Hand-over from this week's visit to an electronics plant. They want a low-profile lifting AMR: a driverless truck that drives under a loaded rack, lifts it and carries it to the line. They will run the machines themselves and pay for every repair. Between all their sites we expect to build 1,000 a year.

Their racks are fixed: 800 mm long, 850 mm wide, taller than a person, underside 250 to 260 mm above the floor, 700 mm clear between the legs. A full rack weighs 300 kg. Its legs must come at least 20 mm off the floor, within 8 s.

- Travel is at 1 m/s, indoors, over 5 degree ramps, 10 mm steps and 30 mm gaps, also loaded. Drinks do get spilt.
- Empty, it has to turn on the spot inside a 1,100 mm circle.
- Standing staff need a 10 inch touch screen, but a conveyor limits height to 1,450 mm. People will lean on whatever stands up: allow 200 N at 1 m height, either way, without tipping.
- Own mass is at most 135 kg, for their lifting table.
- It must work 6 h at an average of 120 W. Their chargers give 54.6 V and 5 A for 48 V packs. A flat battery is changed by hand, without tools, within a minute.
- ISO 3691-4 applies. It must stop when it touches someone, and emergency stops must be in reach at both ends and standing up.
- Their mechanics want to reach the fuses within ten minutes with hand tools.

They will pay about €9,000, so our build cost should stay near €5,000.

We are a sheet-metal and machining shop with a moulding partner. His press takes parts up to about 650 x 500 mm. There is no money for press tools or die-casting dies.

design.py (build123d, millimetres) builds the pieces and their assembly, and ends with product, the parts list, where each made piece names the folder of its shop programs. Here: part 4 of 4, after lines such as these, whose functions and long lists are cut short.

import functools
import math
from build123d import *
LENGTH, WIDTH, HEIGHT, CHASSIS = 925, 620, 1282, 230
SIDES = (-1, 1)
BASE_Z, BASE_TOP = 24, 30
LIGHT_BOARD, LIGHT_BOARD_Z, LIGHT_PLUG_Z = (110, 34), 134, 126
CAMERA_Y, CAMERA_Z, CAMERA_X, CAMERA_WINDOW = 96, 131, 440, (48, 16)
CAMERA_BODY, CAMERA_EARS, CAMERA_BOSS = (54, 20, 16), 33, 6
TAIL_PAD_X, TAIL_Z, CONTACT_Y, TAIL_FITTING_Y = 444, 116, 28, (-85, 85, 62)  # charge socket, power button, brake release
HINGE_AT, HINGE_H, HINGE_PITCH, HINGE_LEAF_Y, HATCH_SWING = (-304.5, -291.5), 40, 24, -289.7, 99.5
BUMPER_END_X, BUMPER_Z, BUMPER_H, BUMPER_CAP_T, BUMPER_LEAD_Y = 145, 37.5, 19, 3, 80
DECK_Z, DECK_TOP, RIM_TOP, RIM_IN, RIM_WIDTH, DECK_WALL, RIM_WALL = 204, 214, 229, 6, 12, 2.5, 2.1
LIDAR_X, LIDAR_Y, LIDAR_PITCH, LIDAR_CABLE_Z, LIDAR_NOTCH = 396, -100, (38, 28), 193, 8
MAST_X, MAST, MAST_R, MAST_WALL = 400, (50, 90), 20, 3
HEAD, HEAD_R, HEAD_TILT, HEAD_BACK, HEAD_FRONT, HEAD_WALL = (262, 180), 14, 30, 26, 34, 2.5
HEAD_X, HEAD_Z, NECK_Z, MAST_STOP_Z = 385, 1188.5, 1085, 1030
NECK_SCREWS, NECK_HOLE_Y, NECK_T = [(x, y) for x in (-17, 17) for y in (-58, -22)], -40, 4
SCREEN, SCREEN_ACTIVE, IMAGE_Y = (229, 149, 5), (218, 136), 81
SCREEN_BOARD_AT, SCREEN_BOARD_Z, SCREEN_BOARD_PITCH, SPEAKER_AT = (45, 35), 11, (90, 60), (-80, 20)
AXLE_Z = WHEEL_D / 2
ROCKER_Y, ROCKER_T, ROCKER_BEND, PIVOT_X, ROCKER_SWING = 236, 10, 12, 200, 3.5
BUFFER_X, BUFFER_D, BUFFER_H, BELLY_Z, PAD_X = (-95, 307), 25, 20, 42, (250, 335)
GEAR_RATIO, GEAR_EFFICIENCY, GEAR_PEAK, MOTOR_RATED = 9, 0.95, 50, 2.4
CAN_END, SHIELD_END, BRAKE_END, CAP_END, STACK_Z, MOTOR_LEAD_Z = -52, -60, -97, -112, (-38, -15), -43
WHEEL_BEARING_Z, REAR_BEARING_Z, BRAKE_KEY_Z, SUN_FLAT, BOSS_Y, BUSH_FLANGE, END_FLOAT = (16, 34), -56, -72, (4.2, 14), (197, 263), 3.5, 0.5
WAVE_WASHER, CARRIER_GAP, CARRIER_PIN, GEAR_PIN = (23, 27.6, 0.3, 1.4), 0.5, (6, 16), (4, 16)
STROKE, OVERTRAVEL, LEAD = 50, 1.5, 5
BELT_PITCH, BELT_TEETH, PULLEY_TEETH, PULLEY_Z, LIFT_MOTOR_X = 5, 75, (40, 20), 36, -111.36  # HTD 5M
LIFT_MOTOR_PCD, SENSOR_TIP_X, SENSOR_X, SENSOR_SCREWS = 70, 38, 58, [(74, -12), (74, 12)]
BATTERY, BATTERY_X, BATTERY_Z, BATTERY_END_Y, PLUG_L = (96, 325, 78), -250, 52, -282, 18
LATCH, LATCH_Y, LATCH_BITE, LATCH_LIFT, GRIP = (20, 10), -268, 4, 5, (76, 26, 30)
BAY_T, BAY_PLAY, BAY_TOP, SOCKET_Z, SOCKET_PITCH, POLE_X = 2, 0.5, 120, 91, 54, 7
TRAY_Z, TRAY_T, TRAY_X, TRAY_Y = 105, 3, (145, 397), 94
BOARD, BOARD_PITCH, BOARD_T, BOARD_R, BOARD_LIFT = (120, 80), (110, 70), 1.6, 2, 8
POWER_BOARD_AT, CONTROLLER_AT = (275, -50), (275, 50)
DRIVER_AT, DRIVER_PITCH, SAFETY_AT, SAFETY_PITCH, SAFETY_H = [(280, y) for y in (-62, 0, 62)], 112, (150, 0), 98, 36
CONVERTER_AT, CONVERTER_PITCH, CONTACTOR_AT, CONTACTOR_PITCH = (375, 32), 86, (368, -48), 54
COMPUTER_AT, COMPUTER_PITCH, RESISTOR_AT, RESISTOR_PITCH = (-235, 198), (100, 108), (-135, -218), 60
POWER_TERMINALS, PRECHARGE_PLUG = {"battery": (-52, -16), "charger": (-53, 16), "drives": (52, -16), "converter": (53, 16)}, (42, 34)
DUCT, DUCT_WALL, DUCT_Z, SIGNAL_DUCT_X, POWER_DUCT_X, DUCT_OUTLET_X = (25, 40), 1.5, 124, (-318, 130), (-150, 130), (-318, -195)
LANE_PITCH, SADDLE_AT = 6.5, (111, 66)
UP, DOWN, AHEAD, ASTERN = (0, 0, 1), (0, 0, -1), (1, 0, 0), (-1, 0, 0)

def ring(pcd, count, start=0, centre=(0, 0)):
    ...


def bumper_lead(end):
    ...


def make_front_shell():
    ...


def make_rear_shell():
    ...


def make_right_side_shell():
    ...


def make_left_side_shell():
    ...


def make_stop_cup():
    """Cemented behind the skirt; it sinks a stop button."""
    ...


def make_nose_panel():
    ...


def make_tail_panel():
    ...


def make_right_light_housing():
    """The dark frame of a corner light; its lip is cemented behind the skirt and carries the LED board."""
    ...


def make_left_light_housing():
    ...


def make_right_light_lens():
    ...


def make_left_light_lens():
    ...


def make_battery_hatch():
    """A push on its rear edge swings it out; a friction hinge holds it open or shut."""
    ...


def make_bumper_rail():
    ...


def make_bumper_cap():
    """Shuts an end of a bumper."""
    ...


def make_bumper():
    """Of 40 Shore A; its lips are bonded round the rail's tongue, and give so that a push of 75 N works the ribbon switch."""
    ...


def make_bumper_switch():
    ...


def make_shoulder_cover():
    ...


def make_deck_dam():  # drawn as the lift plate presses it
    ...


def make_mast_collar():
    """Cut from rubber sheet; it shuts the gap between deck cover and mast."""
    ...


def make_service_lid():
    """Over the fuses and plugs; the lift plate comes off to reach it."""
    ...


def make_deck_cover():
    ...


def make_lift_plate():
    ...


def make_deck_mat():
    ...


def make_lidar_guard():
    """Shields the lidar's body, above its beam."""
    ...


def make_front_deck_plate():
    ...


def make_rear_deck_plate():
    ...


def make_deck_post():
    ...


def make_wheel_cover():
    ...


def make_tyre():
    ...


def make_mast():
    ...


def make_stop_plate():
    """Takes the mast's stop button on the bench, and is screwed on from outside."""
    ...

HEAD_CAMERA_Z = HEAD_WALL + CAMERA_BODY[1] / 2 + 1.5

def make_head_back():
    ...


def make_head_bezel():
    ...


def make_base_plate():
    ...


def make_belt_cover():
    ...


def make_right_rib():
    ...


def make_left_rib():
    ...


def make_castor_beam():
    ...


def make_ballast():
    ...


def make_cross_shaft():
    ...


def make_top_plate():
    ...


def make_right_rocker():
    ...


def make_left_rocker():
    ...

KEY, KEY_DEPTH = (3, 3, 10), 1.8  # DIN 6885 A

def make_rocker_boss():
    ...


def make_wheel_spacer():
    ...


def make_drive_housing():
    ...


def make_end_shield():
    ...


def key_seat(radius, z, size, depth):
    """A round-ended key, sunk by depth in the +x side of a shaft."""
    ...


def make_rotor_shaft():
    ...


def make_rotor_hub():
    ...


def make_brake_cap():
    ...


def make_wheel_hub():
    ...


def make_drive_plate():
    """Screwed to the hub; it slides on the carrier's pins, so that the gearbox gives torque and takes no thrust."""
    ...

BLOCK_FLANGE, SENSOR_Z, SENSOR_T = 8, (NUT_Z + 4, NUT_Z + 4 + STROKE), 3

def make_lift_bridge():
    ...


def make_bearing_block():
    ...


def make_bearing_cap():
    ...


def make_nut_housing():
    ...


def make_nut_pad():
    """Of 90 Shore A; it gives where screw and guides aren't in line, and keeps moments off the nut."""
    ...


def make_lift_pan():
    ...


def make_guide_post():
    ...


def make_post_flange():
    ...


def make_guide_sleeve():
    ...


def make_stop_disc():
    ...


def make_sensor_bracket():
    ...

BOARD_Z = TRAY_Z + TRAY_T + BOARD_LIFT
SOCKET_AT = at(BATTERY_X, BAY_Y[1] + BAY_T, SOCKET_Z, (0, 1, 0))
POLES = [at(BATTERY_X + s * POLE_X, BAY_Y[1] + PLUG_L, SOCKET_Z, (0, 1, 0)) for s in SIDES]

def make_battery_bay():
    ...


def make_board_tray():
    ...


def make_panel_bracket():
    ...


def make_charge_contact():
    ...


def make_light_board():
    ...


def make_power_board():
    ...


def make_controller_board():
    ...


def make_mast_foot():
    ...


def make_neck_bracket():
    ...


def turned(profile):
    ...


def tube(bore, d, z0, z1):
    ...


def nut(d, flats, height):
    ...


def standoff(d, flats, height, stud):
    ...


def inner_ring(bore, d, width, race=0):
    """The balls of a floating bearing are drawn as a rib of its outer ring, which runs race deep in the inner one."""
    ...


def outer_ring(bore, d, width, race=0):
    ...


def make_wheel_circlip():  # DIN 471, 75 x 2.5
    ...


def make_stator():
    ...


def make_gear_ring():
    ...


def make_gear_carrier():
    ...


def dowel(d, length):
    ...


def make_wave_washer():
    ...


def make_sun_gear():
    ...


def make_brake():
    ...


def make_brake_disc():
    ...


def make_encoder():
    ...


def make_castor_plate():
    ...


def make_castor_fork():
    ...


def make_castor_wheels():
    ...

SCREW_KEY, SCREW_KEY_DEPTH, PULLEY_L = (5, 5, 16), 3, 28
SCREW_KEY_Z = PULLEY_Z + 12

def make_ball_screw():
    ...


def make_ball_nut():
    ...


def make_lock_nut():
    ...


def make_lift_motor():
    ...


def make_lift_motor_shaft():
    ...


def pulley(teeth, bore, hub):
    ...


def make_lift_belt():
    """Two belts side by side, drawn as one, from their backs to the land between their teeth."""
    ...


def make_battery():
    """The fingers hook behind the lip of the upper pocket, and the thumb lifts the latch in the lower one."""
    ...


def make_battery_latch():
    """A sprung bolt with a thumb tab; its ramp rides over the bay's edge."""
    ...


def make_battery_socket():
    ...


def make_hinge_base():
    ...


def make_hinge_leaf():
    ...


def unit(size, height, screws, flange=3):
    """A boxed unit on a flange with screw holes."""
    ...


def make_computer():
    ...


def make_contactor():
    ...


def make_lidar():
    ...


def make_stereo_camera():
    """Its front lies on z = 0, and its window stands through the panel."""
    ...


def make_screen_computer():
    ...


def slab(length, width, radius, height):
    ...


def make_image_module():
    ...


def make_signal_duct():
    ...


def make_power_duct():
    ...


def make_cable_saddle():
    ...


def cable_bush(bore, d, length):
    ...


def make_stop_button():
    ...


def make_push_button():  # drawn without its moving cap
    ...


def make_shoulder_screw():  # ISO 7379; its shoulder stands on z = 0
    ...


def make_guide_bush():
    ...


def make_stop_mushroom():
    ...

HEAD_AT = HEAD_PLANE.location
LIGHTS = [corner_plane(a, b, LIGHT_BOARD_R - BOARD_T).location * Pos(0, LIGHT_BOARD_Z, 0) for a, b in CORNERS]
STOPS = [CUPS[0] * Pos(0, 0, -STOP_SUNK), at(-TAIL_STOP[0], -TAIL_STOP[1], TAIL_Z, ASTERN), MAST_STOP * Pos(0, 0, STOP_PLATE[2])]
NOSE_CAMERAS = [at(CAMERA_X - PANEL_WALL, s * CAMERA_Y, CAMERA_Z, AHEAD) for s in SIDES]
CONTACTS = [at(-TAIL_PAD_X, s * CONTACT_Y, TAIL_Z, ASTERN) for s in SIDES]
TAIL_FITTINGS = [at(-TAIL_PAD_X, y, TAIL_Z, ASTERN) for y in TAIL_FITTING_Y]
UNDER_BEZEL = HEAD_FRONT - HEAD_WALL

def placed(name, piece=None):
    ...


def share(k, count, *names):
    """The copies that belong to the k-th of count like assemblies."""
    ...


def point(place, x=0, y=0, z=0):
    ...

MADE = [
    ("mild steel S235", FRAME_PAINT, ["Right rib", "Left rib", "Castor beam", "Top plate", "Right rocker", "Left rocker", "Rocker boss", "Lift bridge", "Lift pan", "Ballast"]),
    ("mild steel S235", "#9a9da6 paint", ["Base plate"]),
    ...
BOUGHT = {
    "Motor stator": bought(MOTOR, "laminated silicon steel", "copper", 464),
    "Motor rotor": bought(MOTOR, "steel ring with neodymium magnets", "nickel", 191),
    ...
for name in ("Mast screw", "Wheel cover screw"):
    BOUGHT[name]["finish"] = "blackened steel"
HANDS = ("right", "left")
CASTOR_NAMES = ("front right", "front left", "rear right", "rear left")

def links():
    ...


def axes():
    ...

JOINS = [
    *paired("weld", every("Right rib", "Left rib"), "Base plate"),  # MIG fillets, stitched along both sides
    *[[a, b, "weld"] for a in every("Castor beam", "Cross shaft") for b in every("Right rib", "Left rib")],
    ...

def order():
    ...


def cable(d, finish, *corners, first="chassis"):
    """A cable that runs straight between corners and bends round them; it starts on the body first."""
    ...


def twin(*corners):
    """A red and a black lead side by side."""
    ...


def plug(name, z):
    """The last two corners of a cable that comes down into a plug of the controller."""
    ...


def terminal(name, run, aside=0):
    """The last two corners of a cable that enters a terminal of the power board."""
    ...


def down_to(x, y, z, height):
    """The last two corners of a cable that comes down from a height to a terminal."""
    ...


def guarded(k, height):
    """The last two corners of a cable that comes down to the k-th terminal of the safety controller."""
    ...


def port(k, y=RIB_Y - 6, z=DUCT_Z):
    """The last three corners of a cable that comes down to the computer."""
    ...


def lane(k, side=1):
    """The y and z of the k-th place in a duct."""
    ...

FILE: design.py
def harness():
    power, back, motor, signal, data, safety = "red rubber", "black rubber", "orange rubber", "grey rubber", "blue rubber", "yellow rubber"
    drive_x, drive_top, head = DRIVER_AT[0][0], BASE_TOP + 30, functools.partial(point, HEAD_AT)
    drive_face, duct_mouth, sensor_end, (stud_x, stud_y), converter_top = drive_x - 51, SIGNAL_DUCT_X[1] + 16, SENSOR_TIP_X + 40, CONTACTOR_AT, BASE_TOP + 32
    from_tail = lambda k: [(SIGNAL_DUCT_X[0] - 30, *lane(k)), (duct_mouth, *lane(k))]
    to_computer = lambda k: [(duct_mouth, *lane(k - 1)), *port(k, *lane(k - 1))]
    light = lambda k: [point(LIGHTS[k], 0, LIGHT_PLUG_Z - LIGHT_BOARD_Z, z) for z in (-7, -20)]
    stop = lambda k: [point(STOPS[k], z=-20), point(STOPS[k], z=-32), point(STOPS[k], 0, 46, -36)]
    down_mast = lambda y: [(388, y, 1085), (388, y, 420), (MAST_X, y, 370), (MAST_X, y, DECK_Z + 5), (316, y, DECK_Z + 5)]
    neck = lambda y: [head(20 + y, 5, 15), head(20 + y, -8, 16), head(y, NECK_HOLE_Y, 20), head(y, NECK_HOLE_Y, -18)]
    precharge = [a + b for a, b in zip(POWER_BOARD_AT, PRECHARGE_PLUG)]
    returns = [down_to(drive_x + 32, y + 15, drive_top, 80) for x, y in DRIVER_AT]
    cables = [
        # 4 mm2 from the battery to the contactor, and 2.5 mm2 to and from each drive
        *[cable(4.5, finish, point(pole, z=18), point(pole, z=37 - 2.5 * s), (-178 - 3 * s, 99 - 2.5 * s, SOCKET_Z), (-178 - 3 * s, *lane(7 - s, -1)), (duct_mouth, *lane(7 - s, -1)), *terminal("battery", 36, 4.75 * s))
          for pole, s, finish in zip(POLES, SIDES, (power, back))],
        cable(4.5, power, *terminal("drives", stud_x - 327, -4.75)[::-1], *down_to(stud_x, stud_y - 10, BASE_TOP + 36, 90)),
        *[cable(3.8, power, *down_to(stud_x, stud_y + 10, BASE_TOP + 36, 84 + 4 * k)[::-1], *down_to(drive_x + 42, y + 15, drive_top, 84 + 4 * k)) for k, (x, y) in enumerate(DRIVER_AT)],
        # A pole takes two returns at most, in a twin ferrule: those of the wheels' drives go to the board, and that of the lift's drive to its right neighbour
        *[cable(3.8, back, *terminal("drives", 22 + 4 * k, 4.75)[::-1], (349 + 4 * k, -61, 80), *returns[k]) for k in (0, 2)],
        cable(3.8, back, *returns[1][::-1], *returns[0]),
        *[cable(3, finish, point(p, z=z), (-400, point(p)[1], TAIL_Z), *from_tail(k), (duct_mouth + 2 * k - 6, -20, lane(k)[1]), *terminal("charger", 30))
          for p, z, k, finish in ((CONTACTS[0], -16, 6, back), (CONTACTS[1], -16, 7, power), (TAIL_FITTINGS[0], -24, 8, power))],
        cable(4, power, *down_to(360, 5, converter_top, 96)[::-1], *terminal("converter", 32)),
        cable(4, power, *down_to(352, 55, converter_top, 142)[::-1], *plug("supply", 142)),
        cable(4, power, *down_to(352, 20, converter_top, 149)[::-1], *guarded(8, 149)),
        cable(3, signal, point(TAIL_FITTINGS[1], z=-24), (-404, TAIL_FITTING_Y[1], TAIL_Z), *from_tail(11), (200, 72, 146), *down_to(366, 45, converter_top, 146)),
        cable(3, data, point(SOCKET_AT, 0, 8, PLUG_L + 9), point(SOCKET_AT, 0, 8, 50), (BATTERY_X, *lane(10)), (duct_mouth, *lane(10)), *plug("battery", 140)),
        # The safety controller's leads to the contactor, the precharge, the drives' safe torque off and the controller
        cable(4, safety, *down_to(stud_x - 12, stud_y + 14, drive_top, 147)[::-1], *guarded(13, 147)),
        cable(2.5, safety, *down_to(*precharge, BOARD_Z + BOARD_T + 7, 144)[::-1], *guarded(11, 144)),
        cable(2, power, *down_to(precharge[0] + 2.5, precharge[1], BOARD_Z + BOARD_T + 7, 138)[::-1], *down_to(stud_x, stud_y + 10, BASE_TOP + 36, 138)),
        cable(4, safety, *down_to(drive_x - 34, 0, drive_top, 140)[::-1], *guarded(9, 140)),
        cable(3, data, *plug("safety", 138)[::-1], *guarded(7, 138)),
        cable(4, data, *down_to(drive_x + 25, 0, drive_top, 142)[::-1], *plug("drives", 142)),
        *[cable(4, finish, *down_to(x, 12 * s, drive_top, 80)[::-1], *down_to(x, 50 * s, drive_top, 80)) for s in SIDES for x, finish in ((drive_x - 34, safety), (drive_x - 10, data))],
        cable(5, motor, (LIFT_MOTOR_X - 8, -36, 138), (LIFT_MOTOR_X - 8, -76, 130), (20, -76, 125), (70, -68, 60), (100, -60, 44), (184, -58, 44), (205, -15, 45), (drive_face, -15, 45)),
        cable(4, data, (LIFT_MOTOR_X + 8, -36, 138), (LIFT_MOTOR_X + 8, -62, 134), (40, -62, 130), (80, -62, 62), (100, -55, 50), (184, -52, 50), (200, 15, 50), (drive_face, 15, 50)),
        cable(3, signal, (LIFT_MOTOR_X, -36, 143), (LIFT_MOTOR_X, -52, 143), (100, -52, 136), *guarded(14, 124)),
        cable(3, power, (*RESISTOR_AT, 46), (*RESISTOR_AT, 80), (-120, -190, 80), (-120, -100, 80), (20, -100, 62), (130, -100, 40), (200, -24, 38), (drive_face, -24, 38)),
        cable(3, signal, (sensor_end, 0, SENSOR_Z[0]), (180, 0, SENSOR_Z[0]), *plug("lift switches", 140)),
        cable(3, signal, (sensor_end, 0, SENSOR_Z[1]), (110, 0, SENSOR_Z[1]), (130, 6, 144), *plug("lift switches", 144)),
        *twin(*light(0), (330, -135, 129), (330, -96, 129), *plug("front right light", 146)),
        *twin(*light(1), (-378, 150, 130), (-378, 110, 130), *from_tail(14), *plug("rear left light", 140)),
        *twin(*light(2), (310, 140, 129), (305, 100, 129), *plug("front left light", 136)),
        *twin(*light(3), (-378, -150, 130), *from_tail(12), (175, 30, 146), *plug("rear right light", 146)),
        # Each stop button has two pairs, and each bumper one
        cable(4, safety, *stop(0), (300, 130, 129), (285, 96, 129), (215, 96, 140), *guarded(1, 140)),
        cable(4, safety, point(STOPS[1], z=-20), point(STOPS[1], z=-34), (-384, -130, 132), *from_tail(9), *guarded(0, lane(9)[1])),
        cable(4, safety, point(STOPS[2], z=-20), (388, 0, MAST_STOP_Z), *down_mast(0)[1:], (316, 0, 152), *guarded(5, 152)),
        cable(3, safety, point(bumper_lead(1), z=3.5), (412, BUMPER_LEAD_Y, BUMPER_Z), (412, BUMPER_LEAD_Y, 100), (400, 70, 150), *guarded(3, 150)),
        cable(3, safety, point(bumper_lead(-1), z=3.5), (-395, -BUMPER_LEAD_Y, BUMPER_Z), (-318, 50, BUMPER_Z), (-310, lane(5)[0], 60), (-310, *lane(5)), (duct_mouth, *lane(5)), *guarded(2, lane(5)[1])),
        cable(3, safety, point(TAIL_FITTINGS[2], z=-24), (-404, TAIL_FITTING_Y[2], TAIL_Z), *from_tail(13), *guarded(4, lane(13)[1])),
        cable(5, data, *plug("computer", 146)[::-1], *to_computer(5)),
        cable(3.5, data, point(NOSE_CAMERAS[0], z=-CAMERA_BODY[2]), (395, -CAMERA_Y, CAMERA_Z), (370, 60, 148), (215, 60, 148), *to_computer(4)),
        cable(3.5, data, point(NOSE_CAMERAS[1], z=-CAMERA_BODY[2]), (395, CAMERA_Y, CAMERA_Z), (350, 66, 148), (215, 66, 148), *to_computer(3)),
        cable(3.5, data, (LIDAR_X - 24, LIDAR_Y, LIDAR_CABLE_Z), (294, LIDAR_Y, LIDAR_CABLE_Z), (294, -15, 180), (280, 20, 148), (215, 54, 148), *to_computer(2)),
        cable(3.5, data, (24 - LIDAR_X, -LIDAR_Y, LIDAR_CABLE_Z), (-330, -LIDAR_Y, LIDAR_CABLE_Z), (-330, 22, 182), (-325, 25, 135), (-312, 70, 84), *port(0, z=84)),
        cable(4, data, *neck(5), *down_mast(5), (316, 5, 160), (285, 48, 146), (215, 48, 146), *to_computer(1)),
        cable(4, power, *neck(-5), *down_mast(-5), (316, -5, 160), *plug("head", 140)),
        cable(2, data, head(18, -71, HEAD_CAMERA_Z), head(18, -55, HEAD_CAMERA_Z), head(45, -25, 14), head(45, 5, 14)),
        cable(2, data, head(12, IMAGE_Y, 25), head(30, IMAGE_Y, 22), head(40, 76, 14), head(40, 65, 14)),
        cable(1, signal, head(-20, 35, UNDER_BEZEL - SCREEN[2]), head(-20, 35, 14), head(7, 35, 14)),
        cable(2, signal, head(SPEAKER_AT[0] + 25, SPEAKER_AT[1], 6), head(-30, SPEAKER_AT[1], 6), head(-15, SPEAKER_AT[1], 14), head(7, SPEAKER_AT[1], 14)),
        cable(1.2, signal, head(-40, 72, 3.3), head(-20, 55, 14), head(7, 55, 14)),
        cable(1.2, signal, head(-40, -40, 3.3), head(-15, 10, 14), head(7, 10, 14)),
        cable(1.2, signal, head(70, -34, 3.3), head(70, -15, 14), head(70, 5, 14)),
    ]
    for hand, s in zip(HANDS, SIDES):  # each swings with its rocker in a loop ahead of the motor, and is tied at its saddle
        for d, finish, r, z, loop, height, y in ((6, motor, 41, MOTOR_LEAD_Z, 78, 55, 76), (3, signal, 38, BRAKE_END + 14, 68, 58, 66), (3, data, 16, BRAKE_END - 6, 58, 52, 66)):
            side = s * (ROCKER_Y + z)
            end = [(drive_face, s * y, height)] if finish != signal else [(135, s * y, height), (135, s * y, 90), *guarded(15 if s < 0 else 6, 90)]
            cables.append(cable(d, finish, (r, side, AXLE_Z), (loop, side, AXLE_Z), (loop, s * 92, height + 6), (SADDLE_AT[0] - 12, s * y, height), *end, first=f"{hand} rocker"))
    return cables


if __name__ == "__main__":
    assembly = Compound(children=[
        *placed("Right rib", make_right_rib()),  # Right rib
        *placed("Left rib", make_left_rib()),  # Left rib
        *placed("Castor beam", make_castor_beam()),  # Castor beam
        *placed("Ballast", make_ballast()),  # Ballast
        *placed("Top plate", make_top_plate()),  # Top plate
        *placed("Right rocker", make_right_rocker()),  # Right rocker
        *placed("Left rocker", make_left_rocker()),  # Left rocker
        *placed("Rocker boss", make_rocker_boss()),  # Rocker boss
        *placed("Lift bridge", make_lift_bridge()),  # Lift bridge
        *placed("Lift pan", make_lift_pan()),  # Lift pan
        *placed("Base plate", make_base_plate()),  # Base plate
        *placed("Cross shaft", make_cross_shaft()),  # Cross shaft
        *placed("Drive plate", make_drive_plate()),  # Drive plate
        *placed("Bearing cap", make_bearing_cap()),  # Bearing cap
        *placed("Stop disc", make_stop_disc()),  # Stop disc
        *placed("Sensor bracket", make_sensor_bracket()),  # Sensor bracket
        *placed("Panel bracket", make_panel_bracket()),  # Panel bracket
        *placed("Neck bracket", make_neck_bracket()),  # Neck bracket
        *placed("Battery bay", make_battery_bay()),  # Battery bay
        *placed("Belt cover", make_belt_cover()),  # Belt cover
        *placed("Rotor shaft", make_rotor_shaft()),  # Rotor shaft
        *placed("Guide post", make_guide_post()),  # Guide post
        *placed("Post flange", make_post_flange()),  # Post flange
        *placed("Nut pad", make_nut_pad()),  # Nut pad
        *placed("Wheel spacer", make_wheel_spacer()),  # Wheel spacer
        *placed("Drive housing", make_drive_housing()),  # Drive housing
        *placed("End shield", make_end_shield()),  # End shield
        *placed("Rotor hub", make_rotor_hub()),  # Rotor hub
        *placed("Wheel hub", make_wheel_hub()),  # Wheel hub
        *placed("Bearing block", make_bearing_block()),  # Bearing block
        *placed("Nut housing", make_nut_housing()),  # Nut housing
        *placed("Guide sleeve", make_guide_sleeve()),  # Guide sleeve
        *placed("Deck post", make_deck_post()),  # Deck post
        *placed("Lift plate", make_lift_plate()),  # Lift plate
        *placed("Front deck plate", make_front_deck_plate()),  # Front deck plate
        *placed("Rear deck plate", make_rear_deck_plate()),  # Rear deck plate
        *placed("Mast", make_mast()),  # Mast
        *placed("Mast foot", make_mast_foot()),  # Mast foot
        *placed("Board tray", make_board_tray()),  # Board tray
        *placed("Charge contact", make_charge_contact()),  # Charge contact
        *placed("Service lid", make_service_lid()),  # Service lid
        *placed("Lidar guard", make_lidar_guard()),  # Lidar guard
        *placed("Stop plate", make_stop_plate()),  # Stop plate
        *placed("Stop cup", make_stop_cup()),  # Stop cup
        *placed("Bumper rail", make_bumper_rail()),  # Bumper rail
        *placed("Front shell", make_front_shell()),  # Front shell
        *placed("Rear shell", make_rear_shell()),  # Rear shell
        *placed("Right side shell", make_right_side_shell()),  # Right side shell
        *placed("Left side shell", make_left_side_shell()),  # Left side shell
        *placed("Battery hatch", make_battery_hatch()),  # Battery hatch
        *placed("Deck cover", make_deck_cover()),  # Deck cover
        *placed("Wheel cover", make_wheel_cover()),  # Wheel cover
        *placed("Shoulder cover", make_shoulder_cover()),  # Shoulder cover
        *placed("Nose panel", make_nose_panel()),  # Nose panel
        *placed("Tail panel", make_tail_panel()),  # Tail panel
        *placed("Right light housing", make_right_light_housing()),  # Right light housing
        *placed("Left light housing", make_left_light_housing()),  # Left light housing
        *placed("Head back", make_head_back()),  # Head back
        *placed("Head bezel", make_head_bezel()),  # Head bezel
        *placed("Brake cap", make_brake_cap()),  # Brake cap
        *placed("Right light lens", make_right_light_lens()),  # Right light lens
        *placed("Left light lens", make_left_light_lens()),  # Left light lens
        *placed("Tyre", make_tyre()),  # Tyre
        *placed("Bumper", make_bumper()),  # Bumper
        *placed("Bumper cap", make_bumper_cap()),  # Bumper cap
        *placed("Deck mat", make_deck_mat()),  # Deck mat
        *placed("Mast collar", make_mast_collar()),  # Mast collar
        *placed("Light board", make_light_board()),  # Light board
        *placed("Power board", make_power_board()),  # Power board
        *placed("Controller board", make_controller_board()),  # Controller board
        *placed("Motor stator", make_stator()),  # Motor stator
        *placed("Motor rotor", tube(51, 61.8, *STACK_Z)),  # Motor rotor
        *placed("Gear ring", make_gear_ring()),  # Gear ring
        *placed("Gear carrier", make_gear_carrier()),  # Gear carrier
        *placed("Sun gear", make_sun_gear()),  # Sun gear
        *placed("Brake", make_brake()),  # Brake
        *placed("Brake disc", make_brake_disc()),  # Brake disc
        *placed("Encoder", make_encoder()),  # Encoder
        *placed("Encoder disc", tube(8, 24, BRAKE_END - 8, BRAKE_END - 2)),  # Encoder disc
        *placed("Brake key", key_seat(5, BRAKE_KEY_Z, KEY, KEY_DEPTH)),  # Brake key
        *placed("Pulley key", key_seat(7.5, SCREW_KEY_Z, SCREW_KEY, SCREW_KEY_DEPTH)),  # Pulley key
        *placed("Shaft seal", tube(10, 22, 2, 9)),  # Shaft seal
        *placed("Wheel circlip", make_wheel_circlip()),  # Wheel circlip
        *placed("Wave washer", make_wave_washer()),  # Wave washer
        *placed("Gear pin", dowel(*GEAR_PIN)),  # Gear pin
        *placed("Carrier pin", dowel(*CARRIER_PIN)),  # Carrier pin
        *placed("Wheel bearing inner", inner_ring(75, 95, 10)),  # Wheel bearing inner
        *placed("Wheel bearing outer", outer_ring(75, 95, 10)),  # Wheel bearing outer
        *placed("Front bearing inner", inner_ring(15, 32, 9)),  # Front bearing inner
        *placed("Front bearing outer", outer_ring(15, 32, 9)),  # Front bearing outer
        *placed("Rear bearing inner", inner_ring(12, 28, 8, race=1.2)),  # Rear bearing inner
        *placed("Rear bearing outer", outer_ring(12, 28, 8, race=1.2)),  # Rear bearing outer
        *placed("Thrust bearing inner", inner_ring(20, 47, 14)),  # Thrust bearing inner
        *placed("Thrust bearing outer", outer_ring(20, 47, 14)),  # Thrust bearing outer
        *placed("Pivot bush", turned([(25, -BUSH_FLANGE), (39, -BUSH_FLANGE), (39, 0), (32, 0), (32, 20 - BUSH_FLANGE, 0.5), (25, 20 - BUSH_FLANGE)])),  # Pivot bush
        *placed("Guide bush", make_guide_bush()),  # Guide bush
        *placed("Rubber buffer", turned([(0, -6), (6, -6), (6, 0), (BUFFER_D, 0), (BUFFER_D, BUFFER_H), (0, BUFFER_H)])),  # Rubber buffer
        *placed("Castor plate", make_castor_plate()),  # Castor plate
        *placed("Castor fork", make_castor_fork()),  # Castor fork
        *placed("Castor wheels", make_castor_wheels()),  # Castor wheels
        *placed("Ball screw", make_ball_screw()),  # Ball screw
        *placed("Ball nut", make_ball_nut()),  # Ball nut
        *placed("Lock nut", make_lock_nut()),  # Lock nut
        *placed("Lift motor", make_lift_motor()),  # Lift motor
        *placed("Lift motor shaft", make_lift_motor_shaft()),  # Lift motor shaft
        *placed("Screw pulley", pulley(PULLEY_TEETH[0], 15, 40)),  # Screw pulley
        *placed("Motor pulley", pulley(PULLEY_TEETH[1], 14, 26)),  # Motor pulley
        *placed("Pulley set screw", turned([(0, -6), (4, -6, 0.6), (4, 0), (2, 0), (2, -2.5), (0, -2.5)])),  # Pulley set screw
        *placed("Lift belt", make_lift_belt()),  # Lift belt
        *placed("Lift switch", turned([(0, 0), (8, 0), (8, 36), (6, 36), (6, 40), (0, 40)])),  # Lift switch
        *placed("Switch nut", nut(8, 13, 3)),  # Switch nut
        *placed("Battery", make_battery()),  # Battery
        *placed("Battery latch", make_battery_latch()),  # Battery latch
        *placed("Battery socket", make_battery_socket()),  # Battery socket
        *placed("Socket pole", turned([(0, -8), (5, -8, 0.8), (5, 18), (0, 18)])),  # Socket pole
        *placed("Hinge base", make_hinge_base()),  # Hinge base
        *placed("Hinge leaf", make_hinge_leaf()),  # Hinge leaf
        *placed("Servo drive", unit((102, 58), 30, ring(DRIVER_PITCH, 2))),  # Servo drive
        *placed("Safety controller", unit((56, 86), SAFETY_H, ring(SAFETY_PITCH, 2, 90))),  # Safety controller
        *placed("Converter", unit((60, 74), 32, ring(CONVERTER_PITCH, 2, 90))),  # Converter
        *placed("Contactor", make_contactor()),  # Contactor
        *placed("Computer", make_computer()),  # Computer
        *placed("Brake resistor", unit((18, 48), 16, ring(RESISTOR_PITCH, 2, 90))),  # Brake resistor
        *placed("Lidar", make_lidar()),  # Lidar
        *placed("Stereo camera", make_stereo_camera()),  # Stereo camera
        *placed("Screen", slab(*SCREEN[:2], 2, SCREEN[2])),  # Screen
        *placed("Image module", make_image_module()),  # Image module
        *placed("Screen computer", make_screen_computer()),  # Screen computer
        *placed("Speaker", turned([(0, 2), (46, 2), (46, 0), (50, 0), (50, 5), (24, 9), (24, 14), (0, 14)])),  # Speaker
        *placed("Antenna", slab(60, 12, 1, 0.8)),  # Antenna
        *placed("Stop button", make_stop_button()),  # Stop button
        *placed("Stop mushroom", make_stop_mushroom()),  # Stop mushroom
        *placed("Power button", make_push_button()),  # Power button
        *placed("Release button", make_push_button()),  # Release button
        *placed("Charge socket", turned([(0, -24), (12, -24), (12, -12), (16, -12), (16, 0), (19, 0), (19, 2), (15, 2), (15, 6), (13, 6), (13, -2), (0, -2)])),  # Charge socket
        *placed("Panel nut", nut(16, 19, 3)),  # Panel nut
        *placed("Contact washer", tube(6.4, 18, 0, 1.6)),  # Contact washer
        *placed("Contact nut", nut(6, 10, 5.2)),  # Contact nut
        *placed("Bumper switch", make_bumper_switch()),  # Bumper switch
        *placed("Deck dam", make_deck_dam()),  # Deck dam
        *placed("Signal duct", make_signal_duct()),  # Signal duct
        *placed("Power duct", make_power_duct()),  # Power duct
        *placed("Cable saddle", make_cable_saddle()),  # Cable saddle
        *placed("Motor grommet", cable_bush(6, 8, 6)),  # Motor grommet
        *placed("Neck grommet", cable_bush(16, 20, HEAD_WALL + NECK_T)),  # Neck grommet
        *placed("Bay standoff", standoff(4, 7, 20, 6)),  # Bay standoff
        *placed("Tray standoff", standoff(4, 7, TRAY_Z - BASE_TOP, 6)),  # Tray standoff
        *placed("Board standoff", standoff(3, 5.5, BOARD_LIFT, 6)),  # Board standoff
        *placed("Waist standoff", standoff(4, 7, 40, 6)),  # Waist standoff
        *placed("Gear screw"),  # Gear screw
        *placed("Brake screw"),  # Brake screw
        *placed("Encoder screw"),  # Encoder screw
        *placed("Shield screw"),  # Shield screw
        *placed("Flange screw"),  # Flange screw
        *placed("Drive plate screw"),  # Drive plate screw
        *placed("Wheel cover screw"),  # Wheel cover screw
        *placed("Brake cap screw"),  # Brake cap screw
        *placed("Disc screw"),  # Disc screw
        *placed("Castor screw"),  # Castor screw
        *placed("Rib screw"),  # Rib screw
        *placed("Bridge screw"),  # Bridge screw
        *placed("Belt cover screw"),  # Belt cover screw
        *placed("Block screw"),  # Block screw
        *placed("Cap screw"),  # Cap screw
        *placed("Nut screw"),  # Nut screw
        *placed("Lift motor screw"),  # Lift motor screw
        *placed("Sensor bracket screw"),  # Sensor bracket screw
        *placed("Sleeve screw"),  # Sleeve screw
        *placed("Pan screw", make_shoulder_screw()),  # Pan screw
        *placed("Post screw"),  # Post screw
        *placed("Lift plate screw"),  # Lift plate screw
        *placed("Unit screw"),  # Unit screw
        *placed("Bay screw"),  # Bay screw
        *placed("Socket screw"),  # Socket screw
        *placed("Tray screw"),  # Tray screw
        *placed("Board screw"),  # Board screw
        *placed("Shell screw"),  # Shell screw
        *placed("Panel bracket screw"),  # Panel bracket screw
        *placed("Waist screw"),  # Waist screw
        *placed("Lidar screw"),  # Lidar screw
        *placed("Deck bolt"),  # Deck bolt
        *placed("Foot bolt"),  # Foot bolt
        *placed("Deck cover screw"),  # Deck cover screw
        *placed("Mast screw"),  # Mast screw
        *placed("Neck screw"),  # Neck screw
        *placed("Panel screw"),  # Panel screw
        *placed("Camera screw"),  # Camera screw
        *placed("Light board screw"),  # Light board screw
        *placed("Screen computer screw"),  # Screen computer screw
        *placed("Head screw"),  # Head screw
        *placed("Deck post screw"),  # Deck post screw
        *placed("Lid screw"),  # Lid screw
        *placed("Guard screw"),  # Guard screw
        *placed("Rail screw"),  # Rail screw
        *placed("Hinge screw"),  # Hinge screw
        *placed("Hatch screw"),  # Hatch screw
        *placed("Stop plate screw"),  # Stop plate screw
    ])
    product = {
        "name": "Low-profile lifting AMR, 300 kg",
        "yearly": 1000,
        "pieces": {name: {"folder": name.lower().replace(" ", "_"), "material": material, "finish": finish} for material, finish, names in MADE for name in names} | BOUGHT,
        "bodies": links(),
        "joins": JOINS,
        "joints": axes(),
        "stops": [{"joint": "lift", "at": -OVERTRAVEL, "between": ["Stop disc-1", "Base plate-1"]}, {"joint": "lift", "at": STROKE + OVERTRAVEL, "between": ["Stop disc-1", "Guide bush-1"]},
                  {"joint": "battery", "at": 0, "between": ["Battery-1", "Battery bay-1"]},
                  *[{"joint": "battery latch", "at": end, "between": ["Battery latch-1", "Battery-1"]} for end in (0, LATCH_LIFT)],
                  {"joint": "hatch", "at": 0, "between": ["Battery hatch-1", "Battery bay-1"]}, {"joint": "hatch", "at": HATCH_SWING, "between": ["Battery hatch-1", "Hinge base-1"]},
                  *[{"joint": f"{hand} rocker", "at": way * ROCKER_SWING, "between": [f"{hand.title()} rocker-1", f"Rubber buffer-{k + 2 + way}"]} for k, hand in enumerate(HANDS) for way in SIDES]],
        "couples": [*[{"follows": f"{hand} rotor", "drive": f"{hand} wheel", "ratio": GEAR_RATIO, "between": share(k, 2, "Sun gear", "Gear carrier"), "unit": True} for k, hand in enumerate(HANDS)],
                    {"follows": "lift screw", "drive": "lift", "ratio": -360 / LEAD, "between": ["Ball screw-1", "Ball nut-1"], "unit": True},
                    {"follows": "lift motor", "drive": "lift screw", "between": ["Motor pulley-1", "Screw pulley-1"], "belt": "Lift belt-1"}],
        "rolls": {"along": AHEAD, "wheels": [[f"{hand} wheel", f"Tyre-{k + 1}"] for k, hand in enumerate(HANDS)] + [[f"{name} castor", f"Castor wheels-{k + 1}"] for k, name in enumerate(CASTOR_NAMES)]},
        # Wheels: 18 N m each climb 5 degrees loaded, 27 start there; the gearbox sets the peak. Each brake holds 36 N m against 15.
        # Lift: 0.32 N m x 15 x 2 at 0.8 in all, on a lead of 5, gives 9.6 kN; the drive's current limit keeps it at 6 kN, and 7.5 kN for a moment.
        "drives": [*[{"joint": f"{hand} wheel", "by": share(k, 2, "Motor stator", "Motor rotor"), "rated": round(MOTOR_RATED * GEAR_RATIO * GEAR_EFFICIENCY, 1),
                      "peak": GEAR_PEAK, "speed": round(math.degrees(1000 / AXLE_Z)), "brake": True} for k, hand in enumerate(HANDS)],
                   {"joint": "lift", "by": ["Lift motor-1", "Lift motor shaft-1"], "rated": 6000, "peak": 7500, "speed": round(STROKE / 6, 1), "brake": True}],
        "tools": [{"on": "Lift plate-1", "at": [-40, 0, CHASSIS], "payload_kg": 300}],
        "carries": [{"on": ["Lift plate-1"], "newtons": 2943}],

        # Rails
        #   48 V, 30 A, 38 A for seconds: battery -> socket -> power board; 54.6 V, 5 A back from the charge contacts or the charge socket, through their fuse and diodes.
        #   48 V drive bus, 30 A fuse: power board -> contactor -> three servo drives; the lift's drive shares the right wheel's return; the braking resistor hangs on the lift's drive.
        #   Precharge, 0.5 A: the power board's relay and resistor fill that bus for a second before the contactor closes.
        #   24 V, 4.2 A: power board (5 A fuse) -> converter, which the power button turns on -> safety controller, and controller (3 A fuse) -> computer, head, lights and the drives' logic.
        #   5 V and 3.3 V, 0.3 A: regulators on the controller. The computers feed lidars and cameras with 5 V by USB.
        # Loads
        #   Wheel motors, 10.5 A and 26 A peak: outer servo drives, orange cables. Lift motor, 3 A: middle servo drive. The encoders (blue) stay alive through a stop.
        #   Brakes, 24 V, 0.55 A at a wheel and 0.3 A at the lift (grey): two-pole safe outputs of the safety controller, never the drive bus.
        #   CAN links controller, drives, computer, safety controller and the battery, which reports its charge, current and temperature.
        #   Lift switches: controller inputs. Four light boards, 24 V, 20 mA each: one controller output.
        #   Lidars and nose cameras: computer. Screen, head camera, image module, speaker and antennas: screen computer, linked by Ethernet in the mast.
        # Stops (yellow), all at the safety controller
        #   A stop button opens two channels, and a bumper shorts its 8k2 resistor. Either, or a broken lead, cuts the brakes' supply and both safe-torque-off lines of all drives.
        #   A stop button also drops the contactor; its mirror contact must show it open before the next start.
        #   After a bumper has stopped it, the robot may creep away from that bumper for 3 s. The release button opens the wheels' brakes with the torque off, whatever else is pressed.
        "cables": harness(),
        "order": order(),
        "show": [{"light": True, "seconds": 0.3}, {"move": {"roll": -500}, "seconds": 1.5}, {"move": {"lift": STROKE}, "seconds": 2}, {"move": {"roll": 400}, "seconds": 2}, {"move": {"lift": 0}, "seconds": 1.5}],
        "spec": {"size": [LENGTH, WIDTH, HEIGHT], "grams": 131000, "volts": 48, "watts": 120, "run_hours": 6,
                 "loads": [{"on": "Mast-1", "newtons": 200, "way": way, "at": [MAST_X - way[0] * MAST[0] / 2, 0, MAST_STOP_Z - 40]} for way in (ASTERN, AHEAD)]},
    }
